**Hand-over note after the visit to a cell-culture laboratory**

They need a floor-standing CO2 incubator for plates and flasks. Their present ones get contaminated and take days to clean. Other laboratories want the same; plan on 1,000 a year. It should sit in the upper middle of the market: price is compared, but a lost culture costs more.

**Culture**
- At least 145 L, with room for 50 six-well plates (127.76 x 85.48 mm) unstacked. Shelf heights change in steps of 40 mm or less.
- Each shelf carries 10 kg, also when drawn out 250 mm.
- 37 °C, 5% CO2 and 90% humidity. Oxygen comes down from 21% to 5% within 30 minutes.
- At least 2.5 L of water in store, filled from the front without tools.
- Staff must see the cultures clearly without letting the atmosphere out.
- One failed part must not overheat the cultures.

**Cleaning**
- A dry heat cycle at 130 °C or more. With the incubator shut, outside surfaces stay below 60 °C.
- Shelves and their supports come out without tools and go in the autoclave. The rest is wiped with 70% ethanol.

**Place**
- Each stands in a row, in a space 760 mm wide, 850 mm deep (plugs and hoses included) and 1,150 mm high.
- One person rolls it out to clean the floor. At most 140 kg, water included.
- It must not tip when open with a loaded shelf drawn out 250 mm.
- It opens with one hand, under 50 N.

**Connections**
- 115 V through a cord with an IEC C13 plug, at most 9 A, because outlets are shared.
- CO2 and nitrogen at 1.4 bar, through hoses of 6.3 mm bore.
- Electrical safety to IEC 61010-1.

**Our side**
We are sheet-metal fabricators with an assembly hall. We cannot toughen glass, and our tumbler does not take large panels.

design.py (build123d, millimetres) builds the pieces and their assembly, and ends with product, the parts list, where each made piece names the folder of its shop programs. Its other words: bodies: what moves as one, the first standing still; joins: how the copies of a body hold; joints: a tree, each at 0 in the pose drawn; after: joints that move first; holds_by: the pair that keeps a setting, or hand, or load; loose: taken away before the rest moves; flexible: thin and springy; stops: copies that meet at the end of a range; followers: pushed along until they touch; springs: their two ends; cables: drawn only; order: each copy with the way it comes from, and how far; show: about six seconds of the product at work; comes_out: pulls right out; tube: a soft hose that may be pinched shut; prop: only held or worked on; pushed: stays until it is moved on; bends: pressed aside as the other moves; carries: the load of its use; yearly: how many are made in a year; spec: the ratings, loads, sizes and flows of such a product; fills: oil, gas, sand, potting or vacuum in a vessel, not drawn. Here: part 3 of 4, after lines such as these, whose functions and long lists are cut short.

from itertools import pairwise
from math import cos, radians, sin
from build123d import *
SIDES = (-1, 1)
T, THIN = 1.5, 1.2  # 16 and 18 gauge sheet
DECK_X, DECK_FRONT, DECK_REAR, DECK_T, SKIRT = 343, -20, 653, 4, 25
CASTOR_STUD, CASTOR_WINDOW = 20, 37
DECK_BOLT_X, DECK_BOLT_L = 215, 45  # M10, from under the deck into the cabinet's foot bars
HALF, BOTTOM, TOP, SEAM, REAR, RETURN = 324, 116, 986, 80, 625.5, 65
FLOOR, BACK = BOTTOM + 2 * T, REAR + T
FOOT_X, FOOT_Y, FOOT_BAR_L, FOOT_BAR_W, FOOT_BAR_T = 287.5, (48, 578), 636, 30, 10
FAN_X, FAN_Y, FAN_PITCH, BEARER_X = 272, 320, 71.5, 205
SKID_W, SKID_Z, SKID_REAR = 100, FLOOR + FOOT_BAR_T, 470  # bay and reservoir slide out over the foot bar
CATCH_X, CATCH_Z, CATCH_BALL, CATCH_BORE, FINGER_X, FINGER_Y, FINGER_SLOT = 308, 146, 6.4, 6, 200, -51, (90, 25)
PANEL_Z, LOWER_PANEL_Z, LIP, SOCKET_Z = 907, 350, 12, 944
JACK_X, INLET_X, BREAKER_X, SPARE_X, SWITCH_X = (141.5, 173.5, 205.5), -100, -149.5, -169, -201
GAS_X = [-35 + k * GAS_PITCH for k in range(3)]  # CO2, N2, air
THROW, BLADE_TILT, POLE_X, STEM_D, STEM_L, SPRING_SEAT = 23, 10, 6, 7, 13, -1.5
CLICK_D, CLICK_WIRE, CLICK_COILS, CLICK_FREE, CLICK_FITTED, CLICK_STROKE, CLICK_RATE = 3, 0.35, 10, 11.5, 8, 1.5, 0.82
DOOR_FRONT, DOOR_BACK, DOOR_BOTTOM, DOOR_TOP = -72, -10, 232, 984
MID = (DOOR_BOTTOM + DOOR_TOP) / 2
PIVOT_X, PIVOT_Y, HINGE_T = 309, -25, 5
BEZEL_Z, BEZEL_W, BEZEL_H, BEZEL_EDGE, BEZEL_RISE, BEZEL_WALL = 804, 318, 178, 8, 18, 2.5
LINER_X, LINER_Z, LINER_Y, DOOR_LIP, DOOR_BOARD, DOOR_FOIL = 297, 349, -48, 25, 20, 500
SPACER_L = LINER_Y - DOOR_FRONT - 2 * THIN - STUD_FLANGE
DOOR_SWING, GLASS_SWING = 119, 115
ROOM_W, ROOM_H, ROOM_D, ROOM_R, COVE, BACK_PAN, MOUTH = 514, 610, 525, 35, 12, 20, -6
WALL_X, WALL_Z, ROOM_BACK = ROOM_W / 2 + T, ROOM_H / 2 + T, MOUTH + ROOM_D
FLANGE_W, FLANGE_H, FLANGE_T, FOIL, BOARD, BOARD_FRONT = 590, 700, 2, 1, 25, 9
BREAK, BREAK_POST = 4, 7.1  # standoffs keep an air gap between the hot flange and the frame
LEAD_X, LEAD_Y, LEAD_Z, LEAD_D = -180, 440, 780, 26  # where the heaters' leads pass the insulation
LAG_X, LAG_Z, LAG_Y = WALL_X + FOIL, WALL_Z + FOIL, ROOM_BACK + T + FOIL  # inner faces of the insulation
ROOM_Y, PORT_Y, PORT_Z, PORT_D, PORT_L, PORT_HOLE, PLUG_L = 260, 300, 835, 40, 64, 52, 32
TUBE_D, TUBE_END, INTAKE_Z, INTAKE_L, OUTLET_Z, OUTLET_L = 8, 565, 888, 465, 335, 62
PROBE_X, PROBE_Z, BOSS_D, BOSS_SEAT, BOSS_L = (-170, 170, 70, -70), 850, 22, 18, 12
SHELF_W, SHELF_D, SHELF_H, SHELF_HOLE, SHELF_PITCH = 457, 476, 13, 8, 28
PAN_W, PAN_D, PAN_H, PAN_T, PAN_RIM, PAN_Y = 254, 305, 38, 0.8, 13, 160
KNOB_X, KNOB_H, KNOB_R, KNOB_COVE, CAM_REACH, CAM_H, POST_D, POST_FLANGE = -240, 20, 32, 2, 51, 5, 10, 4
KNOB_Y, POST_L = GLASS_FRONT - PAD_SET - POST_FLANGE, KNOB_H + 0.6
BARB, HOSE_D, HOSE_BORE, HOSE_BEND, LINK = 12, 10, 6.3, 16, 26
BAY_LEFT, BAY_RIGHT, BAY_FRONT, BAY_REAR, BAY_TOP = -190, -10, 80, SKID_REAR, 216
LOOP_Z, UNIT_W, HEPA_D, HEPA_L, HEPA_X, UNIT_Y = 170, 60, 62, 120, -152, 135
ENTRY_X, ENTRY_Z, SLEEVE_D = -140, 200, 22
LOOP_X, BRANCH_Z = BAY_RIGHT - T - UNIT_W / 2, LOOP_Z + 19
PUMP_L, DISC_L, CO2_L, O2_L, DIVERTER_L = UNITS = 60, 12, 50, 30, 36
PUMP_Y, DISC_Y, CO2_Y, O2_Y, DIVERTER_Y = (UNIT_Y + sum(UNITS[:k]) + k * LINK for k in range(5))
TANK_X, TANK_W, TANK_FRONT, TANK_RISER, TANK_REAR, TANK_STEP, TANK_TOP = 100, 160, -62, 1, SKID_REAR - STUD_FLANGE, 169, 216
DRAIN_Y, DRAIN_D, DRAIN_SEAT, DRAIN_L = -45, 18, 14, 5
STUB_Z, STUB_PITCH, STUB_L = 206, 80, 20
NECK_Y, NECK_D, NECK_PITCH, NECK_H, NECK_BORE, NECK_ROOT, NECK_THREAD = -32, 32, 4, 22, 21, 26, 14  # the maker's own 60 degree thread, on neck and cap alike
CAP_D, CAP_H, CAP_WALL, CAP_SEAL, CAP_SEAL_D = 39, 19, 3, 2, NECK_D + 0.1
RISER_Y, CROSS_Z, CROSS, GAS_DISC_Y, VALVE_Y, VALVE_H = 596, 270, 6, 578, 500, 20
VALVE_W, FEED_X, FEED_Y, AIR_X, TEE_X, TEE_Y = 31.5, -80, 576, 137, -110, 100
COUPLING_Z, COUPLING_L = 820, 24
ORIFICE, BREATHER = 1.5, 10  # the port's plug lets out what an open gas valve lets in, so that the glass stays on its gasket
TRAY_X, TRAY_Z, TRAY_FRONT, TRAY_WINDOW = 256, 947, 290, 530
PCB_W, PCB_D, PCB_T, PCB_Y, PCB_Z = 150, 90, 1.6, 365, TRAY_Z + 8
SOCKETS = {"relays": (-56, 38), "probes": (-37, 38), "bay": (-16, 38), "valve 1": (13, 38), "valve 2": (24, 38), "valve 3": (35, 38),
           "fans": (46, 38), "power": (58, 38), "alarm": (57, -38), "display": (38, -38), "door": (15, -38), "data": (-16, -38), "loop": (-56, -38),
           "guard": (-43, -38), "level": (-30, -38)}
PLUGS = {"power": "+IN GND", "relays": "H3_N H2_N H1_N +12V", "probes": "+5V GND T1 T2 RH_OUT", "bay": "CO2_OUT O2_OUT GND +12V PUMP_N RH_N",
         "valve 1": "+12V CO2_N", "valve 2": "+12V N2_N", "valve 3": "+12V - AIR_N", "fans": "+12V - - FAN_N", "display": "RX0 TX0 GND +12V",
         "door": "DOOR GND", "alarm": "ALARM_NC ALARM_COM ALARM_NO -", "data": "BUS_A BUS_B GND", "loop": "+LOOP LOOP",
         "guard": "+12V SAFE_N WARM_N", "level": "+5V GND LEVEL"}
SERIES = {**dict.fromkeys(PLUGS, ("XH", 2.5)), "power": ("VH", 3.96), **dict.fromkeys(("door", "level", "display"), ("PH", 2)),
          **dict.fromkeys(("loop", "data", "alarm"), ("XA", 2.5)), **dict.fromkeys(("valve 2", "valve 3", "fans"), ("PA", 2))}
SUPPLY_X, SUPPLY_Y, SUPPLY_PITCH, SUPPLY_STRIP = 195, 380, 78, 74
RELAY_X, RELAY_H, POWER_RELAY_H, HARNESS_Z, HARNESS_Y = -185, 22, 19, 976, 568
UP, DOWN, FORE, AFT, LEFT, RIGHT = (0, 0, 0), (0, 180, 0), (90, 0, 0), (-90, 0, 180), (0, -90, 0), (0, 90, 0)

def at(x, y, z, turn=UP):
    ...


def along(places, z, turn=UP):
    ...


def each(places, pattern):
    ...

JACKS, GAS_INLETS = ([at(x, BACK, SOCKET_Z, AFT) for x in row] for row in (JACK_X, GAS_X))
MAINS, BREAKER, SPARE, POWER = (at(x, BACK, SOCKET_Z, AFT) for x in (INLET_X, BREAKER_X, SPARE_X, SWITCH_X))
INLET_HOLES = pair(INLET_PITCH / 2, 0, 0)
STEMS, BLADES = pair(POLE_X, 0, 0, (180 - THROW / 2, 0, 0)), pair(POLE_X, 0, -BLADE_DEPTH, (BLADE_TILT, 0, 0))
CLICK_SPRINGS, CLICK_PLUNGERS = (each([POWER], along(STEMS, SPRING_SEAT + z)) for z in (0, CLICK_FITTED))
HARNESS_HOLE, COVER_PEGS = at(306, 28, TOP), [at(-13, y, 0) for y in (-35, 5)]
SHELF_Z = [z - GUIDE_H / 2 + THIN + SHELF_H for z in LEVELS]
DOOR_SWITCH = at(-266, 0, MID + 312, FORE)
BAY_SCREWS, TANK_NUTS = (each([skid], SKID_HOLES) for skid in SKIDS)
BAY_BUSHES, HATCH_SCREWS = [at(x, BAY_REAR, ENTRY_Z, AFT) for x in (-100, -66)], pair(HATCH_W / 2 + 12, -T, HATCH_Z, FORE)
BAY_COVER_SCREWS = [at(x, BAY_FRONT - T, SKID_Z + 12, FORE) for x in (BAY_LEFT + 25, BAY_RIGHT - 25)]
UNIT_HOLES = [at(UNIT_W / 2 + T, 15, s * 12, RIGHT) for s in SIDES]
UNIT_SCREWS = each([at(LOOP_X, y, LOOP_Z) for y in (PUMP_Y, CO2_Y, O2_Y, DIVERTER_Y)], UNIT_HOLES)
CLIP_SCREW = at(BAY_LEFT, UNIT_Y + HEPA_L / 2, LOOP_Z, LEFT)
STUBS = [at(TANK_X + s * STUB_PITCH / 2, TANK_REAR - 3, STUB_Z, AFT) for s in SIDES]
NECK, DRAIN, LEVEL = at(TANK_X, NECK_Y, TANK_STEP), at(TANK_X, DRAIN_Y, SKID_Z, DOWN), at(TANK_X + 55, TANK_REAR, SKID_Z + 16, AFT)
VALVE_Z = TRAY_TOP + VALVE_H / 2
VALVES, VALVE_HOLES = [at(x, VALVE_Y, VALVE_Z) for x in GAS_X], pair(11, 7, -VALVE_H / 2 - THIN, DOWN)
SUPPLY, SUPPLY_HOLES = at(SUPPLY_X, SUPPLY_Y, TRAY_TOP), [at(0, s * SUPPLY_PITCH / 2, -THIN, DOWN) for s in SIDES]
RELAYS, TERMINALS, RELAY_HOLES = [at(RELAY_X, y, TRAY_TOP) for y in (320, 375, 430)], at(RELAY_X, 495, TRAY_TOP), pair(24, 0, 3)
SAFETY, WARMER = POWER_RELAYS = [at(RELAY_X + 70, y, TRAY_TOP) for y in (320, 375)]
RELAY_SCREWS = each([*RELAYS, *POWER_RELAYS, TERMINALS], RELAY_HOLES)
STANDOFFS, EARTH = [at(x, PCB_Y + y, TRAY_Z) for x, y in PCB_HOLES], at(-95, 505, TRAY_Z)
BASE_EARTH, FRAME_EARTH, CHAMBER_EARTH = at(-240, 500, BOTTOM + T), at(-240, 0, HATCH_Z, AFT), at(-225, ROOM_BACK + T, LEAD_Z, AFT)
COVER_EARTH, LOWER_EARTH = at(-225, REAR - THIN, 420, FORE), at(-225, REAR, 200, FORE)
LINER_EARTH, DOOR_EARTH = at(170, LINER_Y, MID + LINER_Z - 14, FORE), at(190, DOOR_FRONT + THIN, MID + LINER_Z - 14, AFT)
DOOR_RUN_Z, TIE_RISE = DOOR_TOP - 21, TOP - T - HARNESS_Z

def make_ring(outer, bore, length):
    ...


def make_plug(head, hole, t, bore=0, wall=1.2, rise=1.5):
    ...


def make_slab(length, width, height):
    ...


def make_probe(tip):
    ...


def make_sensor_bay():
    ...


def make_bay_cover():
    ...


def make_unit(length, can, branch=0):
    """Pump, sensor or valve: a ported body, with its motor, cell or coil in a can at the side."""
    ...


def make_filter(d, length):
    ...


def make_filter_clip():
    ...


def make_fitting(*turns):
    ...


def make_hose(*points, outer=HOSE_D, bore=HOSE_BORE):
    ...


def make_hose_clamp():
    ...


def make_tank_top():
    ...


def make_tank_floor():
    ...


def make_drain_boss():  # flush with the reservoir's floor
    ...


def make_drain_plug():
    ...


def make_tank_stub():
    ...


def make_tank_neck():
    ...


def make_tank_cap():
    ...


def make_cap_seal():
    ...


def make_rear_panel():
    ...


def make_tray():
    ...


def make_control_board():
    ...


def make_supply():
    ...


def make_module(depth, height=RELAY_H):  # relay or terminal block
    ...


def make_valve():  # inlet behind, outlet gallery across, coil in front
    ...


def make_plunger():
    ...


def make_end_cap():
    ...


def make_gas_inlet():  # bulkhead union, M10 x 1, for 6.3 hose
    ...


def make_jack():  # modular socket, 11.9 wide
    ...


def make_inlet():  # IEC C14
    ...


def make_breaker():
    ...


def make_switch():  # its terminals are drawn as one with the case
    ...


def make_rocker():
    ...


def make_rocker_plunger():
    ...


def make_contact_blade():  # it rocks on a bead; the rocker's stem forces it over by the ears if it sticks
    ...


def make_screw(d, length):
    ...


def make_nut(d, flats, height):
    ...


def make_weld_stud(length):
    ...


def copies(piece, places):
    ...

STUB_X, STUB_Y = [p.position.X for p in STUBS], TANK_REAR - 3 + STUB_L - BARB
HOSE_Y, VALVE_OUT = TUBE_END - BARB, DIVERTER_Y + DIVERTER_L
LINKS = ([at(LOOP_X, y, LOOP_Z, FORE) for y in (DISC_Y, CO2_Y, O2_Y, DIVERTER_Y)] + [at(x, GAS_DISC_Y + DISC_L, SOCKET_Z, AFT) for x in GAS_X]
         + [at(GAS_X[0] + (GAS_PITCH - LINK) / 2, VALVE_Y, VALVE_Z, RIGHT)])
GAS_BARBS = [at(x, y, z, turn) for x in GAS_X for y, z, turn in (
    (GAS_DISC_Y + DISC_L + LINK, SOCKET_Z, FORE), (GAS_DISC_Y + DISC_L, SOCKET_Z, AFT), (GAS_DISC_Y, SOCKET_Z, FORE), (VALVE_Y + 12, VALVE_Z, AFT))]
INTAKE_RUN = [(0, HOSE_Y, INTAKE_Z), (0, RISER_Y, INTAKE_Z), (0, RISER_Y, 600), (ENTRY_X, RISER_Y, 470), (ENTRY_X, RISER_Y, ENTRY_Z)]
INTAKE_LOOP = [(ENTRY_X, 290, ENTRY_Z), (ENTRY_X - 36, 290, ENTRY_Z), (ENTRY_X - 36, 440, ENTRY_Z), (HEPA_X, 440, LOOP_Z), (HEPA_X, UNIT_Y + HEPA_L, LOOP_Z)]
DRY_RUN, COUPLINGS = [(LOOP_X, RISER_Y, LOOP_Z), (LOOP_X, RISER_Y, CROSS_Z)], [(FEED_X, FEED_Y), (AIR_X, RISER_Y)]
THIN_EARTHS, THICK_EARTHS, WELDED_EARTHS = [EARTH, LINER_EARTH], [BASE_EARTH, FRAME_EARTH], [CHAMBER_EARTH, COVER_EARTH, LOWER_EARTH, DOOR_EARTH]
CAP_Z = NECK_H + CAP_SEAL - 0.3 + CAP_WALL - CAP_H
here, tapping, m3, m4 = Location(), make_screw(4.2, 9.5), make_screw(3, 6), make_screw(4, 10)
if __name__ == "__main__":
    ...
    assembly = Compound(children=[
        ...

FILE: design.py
        *copies(make_plug(16, 13, T, 10), BAY_BUSHES),  # Bay bush
        here * make_sensor_bay(),  # Sensor bay-1
        here * make_bay_cover(),  # Bay cover-1
        *copies(make_screw(5, 8), BAY_COVER_SCREWS + HATCH_SCREWS),  # Bay screw
        at(-55, 300, SKID_Z + T) * make_slab(80, 250, FOIL),  # Bay heater-1
        at(HEPA_X, UNIT_Y, LOOP_Z) * make_filter(HEPA_D, HEPA_L),  # HEPA capsule-1
        at(HEPA_X, UNIT_Y + HEPA_L / 2, LOOP_Z) * make_filter_clip(),  # Capsule clip-1
        CLIP_SCREW * make_screw(4, 6),  # Clip screw-1
        at(LOOP_X, PUMP_Y, LOOP_Z) * make_unit(PUMP_L, 36),  # Air pump-1
        at(LOOP_X, CO2_Y, LOOP_Z) * make_unit(CO2_L, 26),  # CO2 sensor-1
        at(LOOP_X, O2_Y, LOOP_Z) * make_unit(O2_L, 16),  # O2 sensor-1
        at(LOOP_X, DIVERTER_Y, LOOP_Z) * make_unit(DIVERTER_L, 22, BRANCH_Z - LOOP_Z),  # Humidity valve-1
        *copies(m4, UNIT_SCREWS),  # Unit screw
        *copies(make_filter(50, DISC_L), [at(x, GAS_DISC_Y, SOCKET_Z) for x in GAS_X] + [at(LOOP_X, DISC_Y, LOOP_Z)]),  # Disc filter
        *copies(make_ring(HOSE_D, HOSE_BORE, LINK), LINKS),  # Link hose
        *copies(make_hose_clamp(), along(GAS_BARBS, 3.5)),  # Hose clamp
        at(0, RISER_Y, CROSS_Z) * make_fitting(UP, DOWN, LEFT, RIGHT),  # Hose cross-1
        at(TEE_X, TEE_Y, LOOP_Z) * make_fitting(AFT, LEFT, RIGHT),  # Hose tee-1
        *copies(make_filter(16, COUPLING_L), [at(*p, COUPLING_Z, FORE) for p in COUPLINGS]),  # Hose coupling
        here * make_hose(*INTAKE_RUN, *INTAKE_LOOP),  # Intake hose-1
        here * make_hose(*INTAKE_RUN, (ENTRY_X, BAY_REAR + 1, ENTRY_Z), outer=SLEEVE_D, bore=HOSE_D),  # Intake sleeve-1
        here * make_hose((HEPA_X, UNIT_Y, LOOP_Z), (HEPA_X, TEE_Y, LOOP_Z), (TEE_X - CROSS, TEE_Y, LOOP_Z)),  # Capsule hose-1
        here * make_hose((TEE_X + CROSS, TEE_Y, LOOP_Z), (LOOP_X, TEE_Y, LOOP_Z), (LOOP_X, UNIT_Y, LOOP_Z)),  # Pump hose-1
        here * make_hose((LOOP_X, VALVE_OUT, LOOP_Z), *DRY_RUN, (-CROSS, RISER_Y, CROSS_Z)),  # Dry hose-1
        here * make_hose((LOOP_X, BAY_REAR + 1, LOOP_Z), *DRY_RUN, (-CROSS - BARB, RISER_Y, CROSS_Z), outer=SLEEVE_D, bore=HOSE_D),  # Dry sleeve-1
        here * make_hose((LOOP_X, VALVE_OUT, BRANCH_Z), (LOOP_X, 510, BRANCH_Z), (STUB_X[0], 510, STUB_Z), (STUB_X[0], STUB_Y, STUB_Z)),  # Tank hose-1
        here * make_hose((STUB_X[1], STUB_Y, STUB_Z), (STUB_X[1], 510, STUB_Z), (0, RISER_Y, STUB_Z + 20), (0, RISER_Y, CROSS_Z - CROSS)),  # Humid hose-1
        here * make_hose((0, RISER_Y, CROSS_Z + CROSS), (0, RISER_Y, OUTLET_Z), (0, HOSE_Y, OUTLET_Z)),  # Return hose-1
        here * make_hose((GAS_X[0] - VALVE_W / 2, VALVE_Y, VALVE_Z), (FEED_X, VALVE_Y, VALVE_Z), (*COUPLINGS[0], VALVE_Z),
                         (*COUPLINGS[0], COUPLING_Z + COUPLING_L)),  # Feed tail hose-1
        here * make_hose((GAS_X[2] + VALVE_W / 2, VALVE_Y, VALVE_Z), (AIR_X, VALVE_Y, VALVE_Z), (*COUPLINGS[1], VALVE_Z),
                         (*COUPLINGS[1], COUPLING_Z + COUPLING_L)),  # Air tail hose-1
        here * make_hose((*COUPLINGS[0], COUPLING_Z), (*COUPLINGS[0], 520),
                         (60, FEED_Y, 400), (60, RISER_Y, 330), (60, RISER_Y, CROSS_Z), (CROSS, RISER_Y, CROSS_Z)),  # Feed hose-1
        here * make_hose((*COUPLINGS[1], COUPLING_Z), (*COUPLINGS[1], 620),
                         (TEE_X, RISER_Y, 440), (TEE_X, RISER_Y, LOOP_Z), (TEE_X, TEE_Y + CROSS, LOOP_Z)),  # Air hose-1
        *copies(make_hose((0, GAS_DISC_Y, SOCKET_Z), (0, GAS_DISC_Y - 18, SOCKET_Z), (0, GAS_DISC_Y - 40, VALVE_Z), (0, VALVE_Y + 12, VALVE_Z)),
                [at(x, 0, 0) for x in GAS_X]),  # Gas hose
        here * make_tank_top(),  # Tank top-1
        here * make_tank_floor(),  # Tank floor-1
        at(TANK_X - TANK_W / 2, 240, SKID_Z + 20, LEFT) * make_slab(32, 420, FOIL),  # Tank heater-1
        *copies(make_nut(4, 7, 3.2), TANK_NUTS),  # Tank nut
        LEVEL * Pos(Z=BOSS_L) * make_probe(9),  # Level sensor-1
        DRAIN * make_drain_boss(),  # Drain boss-1
        DRAIN * Pos(Z=DRAIN_L) * make_drain_plug(),  # Drain plug-1
        *copies(make_tank_stub(), STUBS),  # Tank stub
        NECK * make_tank_neck(),  # Tank neck-1
        NECK * Pos(Z=CAP_Z) * make_tank_cap(),  # Tank cap-1
        NECK * Pos(Z=CAP_Z + CAP_H - CAP_WALL - CAP_SEAL) * make_cap_seal(),  # Cap seal-1
        here * make_rear_panel(),  # Rear panel-1
        here * make_tray(),  # Tray-1
        *copies(make_ring(4.2, 3, PCB_Z - TRAY_Z), STANDOFFS),  # Standoff
        at(0, PCB_Y, PCB_Z) * make_control_board(),  # Control board-1
        *copies(m3, along(STANDOFFS, PCB_Z - TRAY_Z + PCB_T)),  # Board screw
        SUPPLY * make_supply(),  # Power supply-1
        *copies(make_module(45), RELAYS),  # Heater relay
        *copies(make_module(32, POWER_RELAY_H), POWER_RELAYS),  # Power relay
        TERMINALS * make_module(22),  # Terminal block-1
        *copies(tapping, RELAY_SCREWS),  # Relay screw
        *copies(make_valve(), VALVES),  # Gas valve
        *copies(make_plunger(), along(VALVES, 0, AFT)),  # Valve plunger
        *copies(make_end_cap(), [VALVES[1] * at(VALVE_W / 2, 0, 0, RIGHT), VALVES[2] * at(-VALVE_W / 2, 0, 0, LEFT)]),  # End cap
        *copies(m3, each(VALVES, VALVE_HOLES) + each([SUPPLY], SUPPLY_HOLES)),  # Tray screw
        *copies(make_ring(4, 0, 12), THIN_EARTHS + THICK_EARTHS),  # Earth stud
        *copies(make_weld_stud(12), WELDED_EARTHS),  # Earth weld stud
        *copies(make_nut(4, 7, 3.2), along(THIN_EARTHS, THIN) + along(THICK_EARTHS, T) + along(WELDED_EARTHS, 1)),  # Earth nut
        *copies(make_gas_inlet(), GAS_INLETS),  # Gas inlet
        *copies(make_nut(10, 16, 5), along(GAS_INLETS, -T, DOWN)),  # Gas inlet nut
        *copies(make_jack(), JACKS),  # Jack
        MAINS * make_inlet(),  # Mains inlet-1
        *copies(make_screw(3, 12), each([MAINS], INLET_HOLES)),  # Inlet screw
        *copies(make_nut(3, 5.5, 4), each([MAINS], along(INLET_HOLES, -T - 5, DOWN))),  # Inlet nut
        BREAKER * make_breaker(),  # Breaker-1
        BREAKER * make_ring(13, 10, 3),  # Breaker nut-1
        SPARE * make_plug(12.5, 10.2, T),  # Spare plug-1
        POWER * make_switch(),  # Power switch-1
        POWER * make_rocker(),  # Rocker-1
        *copies(make_ring(CLICK_D, CLICK_D - 2 * CLICK_WIRE, CLICK_FITTED), CLICK_SPRINGS),  # Rocker spring
        *copies(make_rocker_plunger(), CLICK_PLUNGERS),  # Rocker plunger
        *copies(make_contact_blade(), each([POWER], BLADES)),  # Contact blade
    ])


WHITE, STEEL, STAINLESS, BRIGHT = "#e4e5df paint", "steel DC01", "stainless steel 304L", "stainless steel"
X, Y, Z, NX, NY, NZ = [1, 0, 0], [0, 1, 0], [0, 0, 1], [-1, 0, 0], [0, -1, 0], [0, 0, -1]


def made(material, finish, *names, **more):
    return {name: {"folder": name.lower().replace(" ", "_"), "material": material, "finish": finish, **more} for name in names}


def bought(what, finish, material, grams, *threads):
    return {"bought": what, "finish": finish, "material": material, "grams": grams, "threads": list(threads)}


def standard(what, *names, finish=BRIGHT):
    return {name: {"bought": what, "finish": finish} for name in names}


def thread(male, d, pitch, z0, z1, place=Location()):
    return {"male": male, "d": d, "pitch": pitch, "from": (place * Pos(Z=z0)).position, "to": (place * Pos(Z=z1)).position}


def some(name, last, first=1, step=1):
    return [f"{name}-{k}" for k in range(first, last + 1, step)]


def joined(how, names, *others):
    return [[name, other, how] for name in ([names] if isinstance(names, str) else names) for other in others]


def put(names, way=None, travel=40, **more):
    return {"put": [names] if isinstance(names, str) else names, **({"from": way, "travel": travel} if way else {}), **more}


def group(name, way, travel, *steps, **more):
    return [{"group": name, "steps": list(steps)}, put("@" + name, way, travel, **more)]


CASTOR, GAS_VALVE = "levelling castor, 50 wheel, 250 kg", f"solenoid valve 2/2 normally closed 12 V 2 W, FKM seat, orifice {ORIFICE}"
ROCKER = (f"rocker switch, two poles, 250 V 16 A, operating force 5 N; its springs: wire {CLICK_WIRE}, outer {CLICK_D}, "
          f"{CLICK_COILS} active coils, free length {CLICK_FREE}, {CLICK_RATE} N/mm")
PORT_UNIT, TRIP = "PVDF sample port M6 with cap and nut", "circuit breaker 250 V 8 A, resettable fuse"
RH_PROBE = "capacitive humidity probe 5 V, with its sealed socket M12 x 1"
UNIT_THREADS, PROBE_THREAD = [thread(False, 4, 0.7, -T, -11, p) for p in UNIT_HOLES], thread(True, 12, 1, 0, -12)
HOSES = {"Intake hose-1": ("Intake tube-1", "HEPA capsule-1"), "Capsule hose-1": ("HEPA capsule-1", "Hose tee-1"), "Pump hose-1": ("Hose tee-1", "Air pump-1"),
         "Link hose-1": ("Air pump-1", "Disc filter-4"), "Link hose-2": ("Disc filter-4", "CO2 sensor-1"),
         "Link hose-3": ("CO2 sensor-1", "O2 sensor-1"), "Link hose-4": ("O2 sensor-1", "Humidity valve-1"),
         "Dry hose-1": ("Humidity valve-1", "Hose cross-1"), "Tank hose-1": ("Humidity valve-1", "Tank stub-1"),
         "Humid hose-1": ("Tank stub-2", "Hose cross-1"), "Return hose-1": ("Hose cross-1", "Return tube-1"),
         **{f"Link hose-{k + 4}": (f"Gas inlet-{k}", f"Disc filter-{k}") for k in (1, 2, 3)},
         **{f"Gas hose-{k}": (f"Disc filter-{k}", f"Gas valve-{k}") for k in (1, 2, 3)},
         # CO2 and N2 push into the return; room air is drawn in ahead of the pump
         "Link hose-8": ("Gas valve-1", "Gas valve-2"), "Feed tail hose-1": ("Gas valve-1", "Hose coupling-1"), "Feed hose-1": ("Hose coupling-1", "Hose cross-1"),
         "Air tail hose-1": ("Gas valve-3", "Hose coupling-2"), "Air hose-1": ("Hose coupling-2", "Hose tee-1")}

HEATERS = [*some("Wall heater", 2), *some("Flat heater", 2), "Back heater-1"]
OPEN, OVER_BAR = {"door": DOOR_SWING, "knob": 90, "glass": GLASS_SWING}, [[0, 0, FOOT_BAR_T + 3], [0, -520, 0]]


# Wiring, every core insulated with silicone for 300 V and 180 C
def wire(d, colour, *points):
    """A lead in straight runs with short bends; what lies inside the outer door moves with it."""
    points, through = [Vector(p) for p in points], []
    for a, b in pairwise(points):
        way, ease = (b - a).normalized(), min(8, (b - a).length / 3)
        for p in (a + way * ease * (a is not points[0]), b - way * ease * (b is not points[-1])):
            through.append(["door" if p.Y < DOOR_BACK and p.Z < DOOR_TOP else "cabinet", p, way])
    return {"d": d, "finish": colour + " rubber", "through": through}


def cores(socket, nets, *route):
    """One core for each net, side by side, from its pin of a socket on the board."""
    (x, y), pins, (_, pitch) = SOCKETS[socket], PLUGS[socket].split(), SERIES[socket]
    for k, net in enumerate(net for net in nets.split() if net != "-"):
        colour = "red" if net[0] == "+" else "black" if net == "GND" else "white"
        pin = [(x + pitch * (pins.index(net) - (len(pins) - 1) / 2), PCB_Y + y, z) for z in (PCB_Z + PCB_T, HARNESS_Z)]
        yield wire(1.2, colour, *pin, *[Vector(p) + Vector(1, 1, 1) * (k - 1) for p in route[:-1]], route[-1])


def down(x, z, *route):
    """Over the tray's rear edge and down behind the chamber, with a bight of 500 that lets the drawer or the bay slide out."""
    bight = [(HARNESS_Y, 905), (610, 890), (610, 640), (590, 640), (590, 880), (HARNESS_Y, 880)]
    return [(x, HARNESS_Y, HARNESS_Z), *[(x, *p) for p in bight], (x, HARNESS_Y, z), *route]


def through_hinge(dx, dy, *route):
    x, y, _ = HARNESS_HOLE.position
    way = [(x, SEAM + 5, HARNESS_Z), (x, y, HARNESS_Z), (x, y, TOP + 12), (PIVOT_X, PIVOT_Y, TOP + 12), (PIVOT_X, PIVOT_Y, DOOR_RUN_Z - 2),
           *[(run, DOOR_FRONT + THIN + TIE_RISE, DOOR_RUN_Z) for run in (260, 210)]]
    return [*[(x + dx, y + dy, z) for x, y, z in way], *route]


def post(module, x, y=0):
    """Up from a screw terminal on a relay or the terminal block."""
    p = (module * Pos(x, y, POWER_RELAY_H if module in POWER_RELAYS else RELAY_H)).position
    return [p, (p.X, p.Y, HARNESS_Z)]


def lug(stud, *rises):
    """A ring terminal on an earth stud, and the way out from it."""
    return [(stud * Pos(Z=z)).position for z in (10, *rises)]


def tab(part, x, y, depth):
    return [(part * Pos(x, y, z)).position for z in (-depth, -45)]


def strip(x):
    """Up from a screw terminal of the power supply."""
    return [(SUPPLY * Pos(x, SUPPLY_STRIP, z)).position for z in (16, 28)]


SLACK_LEFT, SLACK_RIGHT = (-250, 110, HARNESS_Z), (240, 200, HARNESS_Z)  # bights in the leads that run forward from the drawer
PROBE_END = ROOM_BACK + T + BOSS_L + 24
CUT_OUT = down(-196, 825, (-196, 553, 825), (PROBE_X[3], 553, 825), (PROBE_X[3], PROBE_END + 6, PROBE_Z - 12), (PROBE_X[3], PROBE_END, PROBE_Z))
BAY_ENTRY, BAY_HEAT = (down(p.position.X, p.position.Z, (p * Pos(Z=-20)).position) for p in BAY_BUSHES)
STUD = lug(EARTH, HARNESS_Z - TRAY_Z)
HEATER_LEADS = [
    *[(0, down(-206 + 5 * s, MID, (s * 300, HARNESS_Y, MID), (s * 300, LEAD_Y, MID), (s * LAG_X, LEAD_Y, MID))) for s in SIDES],
    (0, down(LEAD_X - 10, 255, (LEAD_X, LEAD_Y, 255), (LEAD_X, LEAD_Y, MID - LAG_Z))),
    (0, down(LEAD_X, TRAY_Z - 5, (LEAD_X, LEAD_Y, TRAY_Z - 5), (LEAD_X, LEAD_Y, MID + LAG_Z))),
    (0, down(LEAD_X - 5, LEAD_Z, (LEAD_X - 5, LAG_Y, LEAD_Z))),
    (1, [SLACK_RIGHT, *[(-150, T + BREAK / 2, z) for z in (HARNESS_Z, MID + WALL_Z + 20)], (-150, T + FOIL, MID + WALL_Z + 10)]),
    (2, [SLACK_LEFT, *through_hinge(-1.7, -0.7, (-4, -62, DOOR_RUN_Z), (-4, -62, 850), (-4, LINER_Y - THIN - FOIL, 850))]),
]
WARMER_LEADS = [
    [*BAY_HEAT, (-66, 440, SKID_Z + 12), (-66, 420, SKID_Z + T + FOIL)],
    down(-60, 150, (8, HARNESS_Y, 150), (8, 450, 150), (TANK_X - TANK_W / 2 - FOIL, 440, 150)),
    down(ENTRY_X - 25, ENTRY_Z, (ENTRY_X - SLEEVE_D / 2, HARNESS_Y, ENTRY_Z)),
]
BOARD_LEADS = [
    ("power", PLUGS["power"], (130, SUPPLY_Y + SUPPLY_STRIP, HARNESS_Z), *strip(-35)[::-1]),
    *[("guard", f"+12V {net}_N", *post(relay, -14)[::-1]) for net, relay in (("SAFE", SAFETY), ("WARM", WARMER))],
    ("level", PLUGS["level"], *down(-90, 140, *[(LEVEL * Pos(Z=BOSS_L + z)).position for z in (60, 24)])),
    *[("relays", f"+12V H{k}_N", *post(relay, -14)[::-1]) for k, relay in enumerate(RELAYS, 1)],
    *[(f"valve {k}", PLUGS[f"valve {k}"], (x, VALVE_Y - 60, VALVE_Z), (x, VALVE_Y - 44, VALVE_Z)) for k, x in enumerate(GAS_X, 1)],
    *[("probes", "+5V GND " + net, *down(-120, PROBE_Z + 15, (x, HARNESS_Y, PROBE_Z + 15), (x, PROBE_END, PROBE_Z)))
      for x, net in zip(PROBE_X, ("T1", "T2", "RH_OUT"))],
    *[("bay", "+12V " + nets, *BAY_ENTRY, (-100, y + length / 2, LOOP_Z + 3), (LOOP_X - 46, y + length / 2, LOOP_Z + 3))
      for y, length, nets in ((PUMP_Y, PUMP_L, "PUMP_N"), (CO2_Y, CO2_L, "GND CO2_OUT"), (O2_Y, O2_L, "GND O2_OUT"), (DIVERTER_Y, DIVERTER_L, "RH_N"))],
    *[("fans", PLUGS["fans"], *down(-105, 230, (s * FAN_X, HARNESS_Y, 230), (s * FAN_X, FAN_Y + 40, FLOOR + 15))) for s in SIDES],
    *[(name, PLUGS[name], (95, 310, HARNESS_Z), (130, 470, HARNESS_Z), (165, 545, HARNESS_Z), *tab(jack, -4, 0, 20)[::-1])
      for name, jack in zip(("loop", "data", "alarm"), JACKS)],
    ("door", PLUGS["door"], (240, 130, HARNESS_Z), (-220, 25, HARNESS_Z), *[(x, 25, TRAY_Z - 4) for x in (-220, DOOR_SWITCH.position.X)],
     *[(DOOR_SWITCH * Pos(Z=z)).position for z in (-25, -20)]),
]
CABLES = [
    # live: inlet, breaker, switch, terminal block, cut-out, safety relay, one solid-state relay each for walls, rim and door, heaters
    wire(2.5, "brown", *tab(MAINS, 7, 2, 27), *tab(BREAKER, 0, 7, 32)[::-1]), wire(2.5, "brown", *tab(BREAKER, 0, -7, 32), *tab(POWER, -6, -9, 24)[::-1]),
    wire(2.5, "brown", *tab(POWER, -6, 9, 24), *post(TERMINALS, 10, 6)[::-1]), wire(2.5, "brown", *post(TERMINALS, 15, 6), *CUT_OUT),
    wire(2.5, "brown", *post(SAFETY, 14, 10), *[Vector(p) + (3, 0, 0) for p in CUT_OUT]), wire(2.5, "brown", *post(SAFETY, 14, -10), *post(RELAYS[0], 14, 14)[::-1]),
    *[wire(2.5, "brown", *post(a, 14, 14), *post(b, 14, 14)[::-1]) for a, b in pairwise(RELAYS)],
    *[wire(1.6, "brown", *post(RELAYS[k], 14, -14), *route) for k, route in HEATER_LEADS],
    # neutral, and the supply's two leads
    wire(2.5, "blue", *tab(MAINS, -7, 2, 27), (BREAKER_X, 575, SOCKET_Z - 14), *tab(POWER, 6, -9, 24)[::-1]),
    wire(2.5, "blue", *tab(POWER, 6, 9, 24), *post(TERMINALS, -10, 6)[::-1]),
    *[wire(1.6, "blue", *post(TERMINALS, -10, -6), *[Vector(p) + (1.7, 0, 0) for p in route[:-1]], route[-1]) for _, route in HEATER_LEADS],
    *[wire(2, colour, *post(TERMINALS, x, -6), (120, 475 + x / 5, HARNESS_Z), *strip(25 + x)[::-1]) for colour, x in (("brown", 10), ("blue", -15))],
    # earth: the inlet to the drawer's stud, and from there to power supply, base, frame, both rear panels, chamber, door and liner, in 18 AWG or more
    wire(2.5, "green", *tab(MAINS, 0, -2, 27), *STUD[::-1]), wire(2, "green", *STUD, (120, 469, HARNESS_Z), *strip(0)[::-1]),
    wire(2.5, "green", *STUD, *down(-95, 215, (BASE_EARTH.position.X, HARNESS_Y, 215), *lug(BASE_EARTH, 55)[::-1])),
    wire(2.5, "green", *lug(BASE_EARTH, 55), *lug(FRAME_EARTH)),
    *[wire(2.5, "green", *lug(BASE_EARTH, 55), (-240, 585, 172), (-170, 585, 160), *lug(stud, 40)[::-1]) for stud in (COVER_EARTH, LOWER_EARTH)],
    wire(2.5, "green", *STUD, *down(-92, LEAD_Z, *lug(CHAMBER_EARTH, 40)[::-1])),
    wire(2, "green", *STUD, SLACK_LEFT, *through_hinge(1.8, -0.5, *lug(DOOR_EARTH))), wire(2, "green", *lug(DOOR_EARTH), *lug(LINER_EARTH)),
    # the heaters on the wet side take 12 V through the second power relay
    wire(2.5, "red", *strip(-20), (120, 465, HARNESS_Z), *post(WARMER, 14, -10)[::-1]), *[wire(2, "red", *post(WARMER, 14, 10), *route) for route in WARMER_LEADS],
    *[wire(2, "black", *strip(-10), *[Vector(p) + (2, 0, 0) for p in route[:-1]], route[-1]) for route in WARMER_LEADS],
    # 12 V and signals; the display's four cores have a sheath, and a glass-silicone sleeve guards all that passes the hinge
    wire(6.5, "black", *through_hinge(0, 0)),
    *[core for lead in BOARD_LEADS for core in cores(*lead)],
    wire(3, "grey", *[(SOCKETS["display"][0], PCB_Y + SOCKETS["display"][1], z) for z in (PCB_Z + PCB_T, HARNESS_Z)],
         SLACK_LEFT, *through_hinge(0, 1.2, (4, -60, DOOR_RUN_Z), (4, -60, BEZEL_Z), (0, DOOR_FRONT - 2, BEZEL_Z))),
]


def act(name, joint, grip, place, by, *curve, source="worked"):
    return {"act": name, "joint": joint, "from": curve[0][0], "to": curve[-1][0], "grip": grip, "at": place, "hold": "Deck-1", "by": by,
            "curve": curve, "source": source}


MAGNETS = [*some("Long magnet", 2), *some("Short magnet", 2), ["Door bush-1", "Hinge pin-1"]]
CAM = [["Knob-1", "Keeper-1"], ["Inner gasket-1", "Glass-1"], "Wave washer-1"]
DOOR_EDGE, KNOB_GRIP = [-HALF, (DOOR_FRONT + DOOR_BACK) / 2, 700], [KNOB_X, KNOB_Y - 13, MID]
CLICK = [*some("Rocker spring", 2), *[[f"Rocker plunger-{k}", f"Contact blade-{k}"] for k in (1, 2)]]
USUAL = "usual value for such a part"
ACTS = [
    act("door", "door", "Door-1", DOOR_EDGE, MAGNETS, (0, 35), (0.3, 15), (1, 3), (DOOR_SWING, 1)),
    act("unlatch the cam", "knob", "Knob-1", KNOB_GRIP, CAM, (0, 630), (12, 630), (30, 250), (40, 75), (90, 75)),
    act("swing the glass", "glass", "Knob-1", KNOB_GRIP, [[f"Pivot pin-{k}", f"Glass lug-{k}"] for k in (1, 2)] + [["Pivot washer-1", "Glass lug-1"], CAM[1]],
        (0, -25), (0.5, -3), (5, -0.1), (15, 0.07), (GLASS_SWING, 0.07)),  # the gasket's lip pushes it ajar
    act("drawer", "shelf 3", "Shelf-3", [0, ROOM_Y - SHELF_D / 2, SHELF_Z[2] - 6], [["Shelf-3", "Guide-3"], ["Shelf-3", "Guide-7"]], (0, 9), (5, 7), (220, 7)),
    act("lift", "plate", "Culture plate-1", [0, 110, SHELF_Z[2] + 8], [], (0, 0.6), (40, 0.6)),
    act("lift", "pan", "Water pan-1", [0, PAN_Y - PAN_D / 2 + 3, MID - ROOM_H / 2 + PAN_H], [], (0, 6.3), (40, 6.3)),
    act("unplug the humidity probe", "probe", "Humidity probe-1", [PROBE_X[2], ROOM_BACK - 60, PROBE_Z], ["the bought plug's contacts"],
        (0, 8), (8, 5), (10, 0.3), (40, 0.3), source=USUAL),
    act("latch the cam", "knob", "Knob-1", KNOB_GRIP, CAM, (90, 75), (40, 75), (13, 750), (10, 630), (0, 630)),
    act("pull off the valance", "valance", "Valance-1", [-FINGER_X, FINGER_Y - FINGER_SLOT[1] / 2, BOTTOM], [[f"Catch grommet-{k}", f"Ball stud-{k}"] for k in (1, 2)],
        (0, 5), (3, 30), (8, 15), (11, 4), (120, 4)),
    act("screw cap", "cap", "Tank cap-1", [TANK_X, NECK_Y, TANK_STEP + NECK_H - 4], [["Cap seal-1", "Tank neck-1"]], (0, 600), (30, 40), (1260, 15), source=USUAL),
    act("key press", "rocker", "Rocker-1", [SWITCH_X, BACK + 7, SOCKET_Z - 8], CLICK,
        (0, 5.4), (5, 4.6), (10, 3.6), (13, -1.1), (THROW, -2.5)),  # past centre it snaps to its stop
]

product = {
    "name": "Direct heat CO2 incubator, 160 L",
    "yearly": 1000,
    "pieces": {
        **made("mild steel S235", "#a3a39d paint", "Deck"),
        **made(STEEL, WHITE, "Base", "Bearer", "Skid", "Left side", "Right side", "Left rail", "Right rail", "Top", "Frame", "Rear cover", "Baffle",
               "Lower panel", "Service panel", "Valance", "Valance shoe", "Door", "Door angle", "Pivot plate", "Door liner", "Hinge blank", "Rear panel", "Tray"),
        **made("mild steel S235", WHITE, "Foot bar", "Hinge backing"),
        **made("mild steel S235", "zinc steel", "Hinge plate", "Hinge bracket"),
        **made(STAINLESS, BRIGHT, "Chamber floor", "Chamber roof", "Chamber back", "Chamber flange", "Shelf stud", "Intake tube", "Return tube",
               "Port tube", "Chamber leg", "Tube hanger", "Probe boss", "Wall bracket", "Guide", "Shelf", "Water pan", "Clamp shim", "Glass lug", "Knob post", "Keeper plate",
               "Keeper", "Hinge pin", "Tank top", "Tank floor", "Tank stub", "Drain boss"),
        **made(STAINLESS, BRIGHT, "Tank neck", threads=[thread(True, NECK_D, NECK_PITCH, NECK_H - NECK_THREAD, NECK_H)]),
        **made("aluminium 5052-H32", "aluminium", "Sensor bay", "Bay cover"),
        **made("aluminium 6061-T6", "aluminium", "Glass clamp"),
        **made("silicone", "#6f8796 plastic", "Inner gasket", "Clamp liner", "Glass pad", "Cap seal"),
        **made("silicone", "#12695f plastic", "Port plug"),
        **made("silicone", "#b9bbbd plastic", "Long seal", "Short seal"),
        **made("bakelite", "black plastic", "Knob"),
        **made("ABS V0", "#bdbdba plastic", "Bezel", "Hinge cover"),
        **made("acetal (POM)", "black plastic", "Door bush"),
        **made("PET", "#a4a8ab plastic", "Overlay"),
        **made("PET", "#2b2f33 plastic", "Badge"),
        **made("PP", "#c0281e plastic", "Tank cap", threads=[thread(False, NECK_D, NECK_PITCH, 0, CAP_H - CAP_WALL)]),
        **made("FR4", "green plastic", "Control board"),
        "Culture plate": {**bought("culture plate, SBS, 6 wells", "clear", "PS medical", 60), "prop": True},
        "Glass": bought("toughened safety glass EN 12150, 548 x 640 x 5, drilled and edge-ground before toughening", "clear", "soda-lime glass", 4380),
        **{f"{name} insulation": bought("glass wool board 48 kg/m3 for 230 C, cut to size and sealed all round in aluminium foil", "aluminium", "glass wool", grams)
           for name, grams in (("Flat", 390), ("Left", 420), ("Right", 420), ("Back", 500), ("Door", 460))},
        "Castor": bought(CASTOR, "#cfcdc0 paint", "aluminium A380", 450),
        "Castor pad": bought(CASTOR, "black rubber", "mild steel S235", 130),
        "Castor wheel": bought(CASTOR, "black plastic", "PA6", 55),
        "Castor stud": bought("flush-head clinch stud M8 x 20", "zinc steel", "alloy steel 42CrMo4", 8, thread(True, 8, 1.25, DECK_T, CASTOR_STUD)),
        "Fan screw": bought("self-tapping fan screw 5 x 12", "zinc steel", "alloy steel 42CrMo4", 2, thread(True, 5, -2, 0, -12)),
        "Earth weld stud": bought("weld stud M4 x 12 with a 13 flange for a ring terminal", BRIGHT, "stainless steel 304", 1, thread(True, 4, 0.7, 1, 12)),
        "Weld stud": bought("flanged weld stud M4 x 8", BRIGHT, "stainless steel 304", 1, thread(True, 4, 0.7, 1, 8)),
        **{name: bought("M4 nut with captive toothed washer", BRIGHT, "stainless steel 304", 1, thread(False, 4, 0.7, 0, 3.2)) for name in ("Earth nut", "Tank nut")},
        "Pivot pin": bought("grooved pin ISO 8745, 4 x 12", BRIGHT, "stainless steel 303", 1.2),
        "Pivot washer": bought("PTFE washer 4.3 x 9 x 0.8", "white plastic", "PTFE", 0.1),
        "Knob sleeve": bought("PTFE spacer 5.2 x 7.8 x 5", "white plastic", "PTFE", 0.3),
        "Pin bush": bought("cable grommet, snap bushing 10 x 22", "black plastic", "PA6", 0.5),
        "Cable clamp": bought("self-adhesive cable clamp 6.5", "white plastic", "PA6", 1),
        "Foot": bought("levelling foot M10 x 35 with a non-slip sole", "zinc steel", "mild steel S235", 70, thread(True, 10, 1.5, 15, 50)),
        "Deck bolt": bought("hexagon screw ISO 4017, M10 x 45, class 8.8", "zinc steel", "alloy steel 42CrMo4", 36, thread(True, 10, 1.5, 0, -DECK_BOLT_L)),
        "Fan": bought("axial fan 80 x 25, 12 V 1.5 W", "black plastic", "PBT-GF30", 80),
        "Ball stud": bought("ball stud 6.4, M4", BRIGHT, "stainless steel 303", 3, thread(True, 4, 0.7, -1.5, -8)),
        "Catch grommet": bought("rubber grommet 6 x 10", "black rubber", "rubber EPDM", 1),
        "Rear plug": bought("snap-in hole plug 25", "white plastic", "PA6", 2),
        "Door plug": bought("snap-in hole plug 18", "#55565a plastic", "PA6", 1),
        "Spare plug": bought("snap-in hole plug 10", "black plastic", "PA6", 1),
        "Port ring": bought("sleeved grommet 52 for 40 tube", "white plastic", "silicone", 10),
        "Harness bush": bought("cable grommet, snap bushing 13 with a collar", "black plastic", "PA6", 1),
        "Bay bush": bought("cable grommet, snap bushing 13", "black plastic", "PA6", 1),
        "Door spacer": bought("insulating hexagon standoff M4", "black plastic", "PPS-GF40", 3, thread(False, 4, 0.7, 0, SPACER_L)),
        "Long magnet": bought("flexible magnet strip 10 x 3 for 120 C", "black plastic", "ferrite", 75),
        "Short magnet": bought("flexible magnet strip 10 x 3 for 120 C, short", "black plastic", "ferrite", 65),
        "Touchscreen": bought("touchscreen module 5.7 inch, serial, 12 V 3 W", "#1646a8 plastic", "glass", 220),
        **{f"{name} heater": bought(f"self-adhesive foil heater {volts} V {watts} W with {limit} C thermostat and thermal fuse", "aluminium", "aluminium 1050-H14", grams)
           for name, volts, watts, limit, grams in (("Wall", 115, 115, 150, 180), ("Flat", 115, 95, 150, 150), ("Back", 115, 130, 150, 190),
                                                    ("Door", 115, 100, 130, 160), ("Rim", 115, 55, 90, 30), ("Bay", 12, 60, 45, 20), ("Tank", 12, 40, 45, 15))},
        "Intake sleeve": bought("foam hose lagging 10 x 22 with trace heater 12 V 6 W, self-limiting at 45 C", "#55565a plastic", "silicone foam", 70),
        "Dry sleeve": bought("foam hose lagging 10 x 22", "#55565a plastic", "silicone foam", 18),
        "Level sensor": bought("optical water level sensor M12 x 1 with seal, 5 V, plug-in lead", BRIGHT, "stainless steel 316", 45, PROBE_THREAD),
        "Drain plug": bought("knurled drain plug M10 x 1 with seal", BRIGHT, "stainless steel 316", 13, thread(True, 10, 1, 0, -6)),
        "Temperature probe": bought("temperature probe M12 x 1 with seal, 5 V", BRIGHT, "stainless steel 316", 45, PROBE_THREAD),
        "Probe socket": bought(RH_PROBE, BRIGHT, "stainless steel 316", 40, PROBE_THREAD),
        "Humidity probe": bought(RH_PROBE, BRIGHT, "stainless steel 316", 25),
        "Cut-out": bought("thermal cut-out 165 C, 250 V 10 A, M12 x 1 with seal", BRIGHT, "stainless steel 316", 45, PROBE_THREAD),
        "Door switch": bought("snap-in plunger switch 30 V 1 A", "black plastic", "PPS-GF40", 5),
        "Sample port": bought(PORT_UNIT, "white plastic", "PVDF", 3, thread(True, 6, 1, 0, -19)),
        "Sample port nut": bought(PORT_UNIT, "white plastic", "PVDF", 1, thread(False, 6, 1, 0, 12)),
        "HEPA capsule": bought("HEPA capsule filter 0.3 um", "white plastic", "PP", 90),
        "Capsule clip": bought("pipe clip 62 with M4 brass insert", "black plastic", "PA6", 10, thread(False, 4, 0.7, 0, 5.5, at(BAY_LEFT + T - HEPA_X, 0, 0, RIGHT))),
        "Disc filter": bought("disc filter 50, 0.3 um", "white plastic", "PP", 15),
        "Air pump": bought("diaphragm air pump 12 V 4 W, 6 L/min", "black plastic", "PPS-GF40", 220, *UNIT_THREADS),
        "CO2 sensor": bought("infrared CO2 sensor 0 to 20%, flow cell, 12 V 1 W", "aluminium", "aluminium 6061-T6", 150, *UNIT_THREADS),
        "O2 sensor": bought("zirconia O2 sensor, flow cell, 12 V 2 W", "aluminium", "aluminium 6061-T6", 110, *UNIT_THREADS),
        "Humidity valve": bought("solenoid valve 3/2, 12 V 2 W", "black plastic", "PPS-GF40", 120, *UNIT_THREADS),
        "Hose cross": bought("barbed cross for 6.3 hose", "white plastic", "PVDF", 4),
        "Hose tee": bought("barbed tee for 6.3 hose", "white plastic", "PVDF", 3),
        "Hose coupling": bought("barbed quick coupling for 6.3 hose", "white plastic", "PVDF", 8),
        "End cap": bought("silicone end cap 6.3", "white plastic", "silicone", 1),
        **{name: {"bought": "braided " * (name in ("Link hose", "Gas hose")) + f"silicone hose 6.3 x 10, {name[:-5].lower()} length",
                  "finish": "#e8e4da plastic", "material": "silicone", "tube": HOSE_D} for name in (copy[:-2] for copy in HOSES)},
        "Gas valve": bought(GAS_VALVE, BRIGHT, "stainless steel 303", 110, *[thread(False, 3, 0.5, -THIN, -8, p) for p in VALVE_HOLES]),
        "Valve plunger": bought(GAS_VALVE, BRIGHT, "stainless steel 430", 10),
        "Gas inlet": bought("barbed bulkhead union M10 x 1 for 6.3 hose", BRIGHT, "stainless steel 303", 12, thread(True, 10, 1, 0, -11)),
        "Power supply": bought("enclosed power supply 115 V to 12 V 150 W", "aluminium", "aluminium 5052-H32", 480,
                               *[thread(False, 3, 0.5, -THIN, -8, p) for p in SUPPLY_HOLES]),
        "Heater relay": bought("solid-state relay 250 V 10 A, input 3 to 32 V", "black plastic", "PBT-GF30 V0", 90),
        "Power relay": bought("flange-mount relay, normally open, 250 V 20 A, coil 12 V", "black plastic", "PBT-GF30 V0", 35),
        "Terminal block": bought("covered terminal block 300 V 20 A", "black plastic", "PA6 V0", 30),
        "Hose clamp": bought("ear hose clamp 10", BRIGHT, "stainless steel 304", 1),
        "Jack": bought("snap-in modular jack 30 V 1 A", "black plastic", "PBT-GF30 V0", 6),
        "Mains inlet": bought("mains inlet IEC C14 250 V 10 A", "black plastic", "PA6 V0", 14),
        "Breaker": bought(TRIP, "white plastic", "PA6 V0", 15, thread(True, 10, 1, -T, 5)),
        "Breaker nut": bought("knurled panel nut M10 x 1", "black plastic", "PA6", 1, thread(False, 10, 1, 0, 3)),
        "Power switch": bought(ROCKER, "black plastic", "PA6 V0", 11),
        "Rocker": bought(ROCKER, "black plastic", "PA6 V0", 3),
        "Rocker plunger": bought(ROCKER, "white plastic", "PA6 V0", 0.1),
        "Rocker spring": bought(ROCKER, BRIGHT, "spring steel", 0.1),
        "Contact blade": bought(ROCKER, "brass", "brass C260", 1.7),
        **standard("TAPPING 4.2x9.5", "Frame screw", "Base screw", "Panel screw", "Relay screw"),
        **standard("TAPPING 2.9x6.5", "Baffle screw"), **standard("TAPPING 2.9x8", "Screen screw"), **standard("TAPPING 2.9x9.5", "Bezel screw"),
        # the deck bolts and the hinge, flange, unit, knob and set screws go in with threadlocker
        **standard("ISO7045 M4x10", "Flange screw", "Unit screw", "Liner screw"), **standard("ISO7045 M4x6", "Clip screw"),
        **standard("ISO7045 M3x6", "Board screw", "Tray screw"), **standard("ISO7045 M3x12", "Inlet screw", finish="blackened steel"),
        **standard("ISO7045 M5x12", "Hinge screw"), **standard("ISO7045 M5x8", "Bay screw"), **standard("ISO7045 M5x40", "Knob screw"),
        **standard("ISO4026 M4x5", "Set screw"), **standard("ISO7040 M8", "Castor nut"), **standard("ISO10511 M3", "Inlet nut"),
        **standard("ISO4035 M10", "Foot nut"), **standard("ISO4035 M10x1", "Gas inlet nut"), **standard("DIN1587 M5", "Knob nut"),
        **standard("ISO4032 M4", "Ball stud nut"), **standard("CLINCH M5", "Clinch nut"), **standard("STUD M4x12", "Earth stud"),
        **standard("STANDOFF M3x8", "Standoff"), **standard("STANDOFF M4x6", "Flange standoff"),
        "Wave washer": {**bought("light wave spring washer 10.2 x 15, 20 N fitted", BRIGHT, "spring steel", 0.3), "flexible": True},
        "Knob washer": bought("large washer ISO 7093, 5.3 x 15", BRIGHT, "stainless steel 304", 1.5),
    },
    "bodies": {
        "cabinet": [],
        "door": ["Door-1", "Door plug-1", "Door insulation-1", "Door heater-1", "Door liner-1", "Bezel-1", "Touchscreen-1", "Overlay-1", "Badge-1",
                 "Earth stud-2", "Earth nut-2", "Earth weld stud-4", "Earth nut-8", "Cable clamp-2",
                 *[c for name in ("Door angle", "Pivot plate", "Door bush", "Long seal", "Short seal", "Long magnet", "Short magnet") for c in some(name, 2)],
                 *[c for name in ("Weld stud", "Door spacer", "Liner screw", "Screen screw", "Bezel screw") for c in some(name, 4)]],
        "glass": ["Glass-1", "Knob post-1", "Knob sleeve-1", "Wave washer-1", "Knob screw-1", "Knob nut-1", "Sample port-1", "Sample port nut-1", *some("Set screw", 4), *some("Glass pad", 3),
                  *[c for name in ("Glass clamp", "Clamp liner", "Clamp shim", "Pivot pin", "Pivot washer", "Knob washer") for c in some(name, 2)]],
        "knob": ["Knob-1"], "pan": ["Water pan-1"], "plate": ["Culture plate-1"], "cap": ["Tank cap-1", "Cap seal-1"], "rocker": ["Rocker-1", *some("Rocker spring", 2)],
        "probe": ["Humidity probe-1"], "valance": ["Valance-1", *some("Ball stud", 2), *some("Ball stud nut", 2)],
        **{f"shelf {k}": [f"Shelf-{k}"] for k in (1, 2, 3, 4)}, **{f"valve {k}": [f"Valve plunger-{k}"] for k in (1, 2, 3)},
        **{f"plunger {k}": [f"Rocker plunger-{k}"] for k in (1, 2)}, **{f"blade {k}": [f"Contact blade-{k}"] for k in (1, 2)},
    },
    "joins": [
        # spot welds on the laps of the cabinet, door and drawer; fillets on bars and plates; stud welds; TIG in a jig on the stainless, the chamber's seams ground flush
        *joined("weld", ["Left side-1", "Right side-1"], "Base-1", "Top-1"), *joined("weld", some("Foot bar", 2) + some("Bearer", 2) + some("Skid", 2), "Base-1"),
        ["Left rail-1", "Left side-1", "weld"], ["Right rail-1", "Right side-1", "weld"], ["Tray-1", "Rear panel-1", "weld"],
        *joined("weld", some("Door angle", 2) + some("Pivot plate", 2) + some("Weld stud", 4), "Door-1"), ["Keeper-1", "Keeper plate-1", "weld"],
        *joined("weld", ["Chamber back-1", "Chamber flange-1"], "Chamber floor-1", "Chamber roof-1"),
        *joined("weld", ["Chamber floor-1", "Port tube-1", *some("Shelf stud", 8, 2, 2)], "Chamber roof-1"),
        *joined("weld", some("Shelf stud", 7, 1, 2) + some("Chamber leg", 2), "Chamber floor-1"),
        *joined("weld", ["Intake tube-1", "Return tube-1", *some("Probe boss", 4)], "Chamber back-1"),
        *joined("weld", ["Tank floor-1", "Tank neck-1", "Probe boss-5", *some("Tank stub", 2), *some("Weld stud", 6, 5)], "Tank top-1"), ["Drain boss-1", "Tank floor-1", "weld"],
        *joined("weld", some("Bearer", 2), *some("Foot bar", 2)), ["Hinge backing-1", "Frame-1", "weld"], ["Tube hanger-1", "Chamber roof-1", "weld"],
        *[[f"Earth weld stud-{k}", wall, "weld"] for k, wall in enumerate(["Chamber back-1", "Rear cover-1", "Lower panel-1", "Door-1"], 1)],
        *joined("rests", some("Foot", 4), "Deck-1"),
        *[[f"Wall bracket-{(k + 1) // 2}", f"Shelf stud-{k}", "rests"] for k in range(1, 9)],
        *joined("rests", some("Guide", 4), "Wall bracket-1", "Wall bracket-2"), *joined("rests", some("Guide", 8, 5), "Wall bracket-3", "Wall bracket-4"),
        # the foil heaters and the boards over them have a silicone adhesive; foil tape closes the boards' seams into one box
        *joined("glue", HEATERS[:3], "Chamber floor-1"), ["Flat heater-2", "Chamber roof-1", "glue"], ["Back heater-1", "Chamber back-1", "glue"],
        *[[board, heater, "glue"] for board, heater in zip(["Left insulation-1", "Right insulation-1", *some("Flat insulation", 2), "Back insulation-1"], HEATERS)],
        ["Rim heater-1", "Frame-1", "glue"], ["Bay heater-1", "Sensor bay-1", "glue"], *joined("glue", "Door heater-1", "Door liner-1", "Door insulation-1"),
        ["Overlay-1", "Bezel-1", "glue"], ["Badge-1", "Door-1", "glue"],
        ["Tank heater-1", "Tank floor-1", "glue"], ["Cable clamp-1", "Frame-1", "glue"], ["Cable clamp-2", "Door-1", "glue"],
        # these are clinched: the sheet flows into a groove that is not drawn
        *joined("press", [*some("Clinch nut", 4), *some("Clinch nut", 8, 7), "Earth stud-4"], "Frame-1"), ["Earth stud-2", "Door liner-1", "press"], ["Earth stud-3", "Base-1", "press"],
        *joined("press", some("Clinch nut", 6, 5), "Sensor bay-1"),
        *joined("press", some("Castor stud", 16), "Deck-1"), *joined("press", some("Flange standoff", 10), "Chamber flange-1"),
        *joined("press", [*some("Standoff", 6), "Earth stud-1"], "Tray-1"),
        # plain press fits and rubber that grips
        ["Hinge pin-1", "Hinge bracket-1", "press"], *joined("press", ["Hinge pin-2", "Hinge cover-1"], "Hinge plate-1"),
        ["Intake sleeve-1", "Intake hose-1", "press"], ["Dry sleeve-1", "Dry hose-1", "press"],
        *[[f"{a}-{k}", f"{b}-{k}", "press"] for a, b in (("Door bush", "Pivot plate"), ("Pivot pin", "Glass clamp")) for k in (1, 2)],
        *joined("clamp", some("Clamp liner", 2), "Glass-1"),
        *joined("press", "Inner gasket-1", "Chamber floor-1", "Chamber roof-1"), ["Port plug-1", "Port tube-1", "press"],
        ["Cap seal-1", "Tank cap-1", "press"],  # it is lodged behind the thread's crests
        *[[f"End cap-{k}", f"Gas valve-{k + 1}", "press"] for k in (1, 2)], ["HEPA capsule-1", "Capsule clip-1", "clamp"],
        *[join for hose, ends in HOSES.items() for join in joined("press", hose, *ends)],
        *[[f"Hose clamp-{k + 1}", f"Link hose-{k // 4 + 5}" if k % 4 < 2 else f"Gas hose-{k // 4 + 1}", "crimp"] for k in range(12)],
        *joined("glue", some("Long seal", 2), *some("Short seal", 2)),  # mitres spliced with silicone adhesive
        *joined("snap", [*some("Long seal", 2), "Door plug-1"], "Door-1"), ["Short seal-1", "Door angle-2", "snap"], ["Short seal-2", "Door angle-1", "snap"],
        *joined("snap", [*some("Jack", 3), "Power switch-1", "Spare plug-1"], "Rear panel-1"),
        *joined("snap", ["Door switch-1", *some("Catch grommet", 2)], "Frame-1"), ["Rear plug-1", "Rear cover-1", "snap"], ["Port ring-1", "Right side-1", "snap"],
        ["Harness bush-1", "Frame-1", "snap"], ["Pin bush-1", "Hinge pin-2", "snap"], *joined("snap", some("Bay bush", 2), "Sensor bay-1"),
    ],
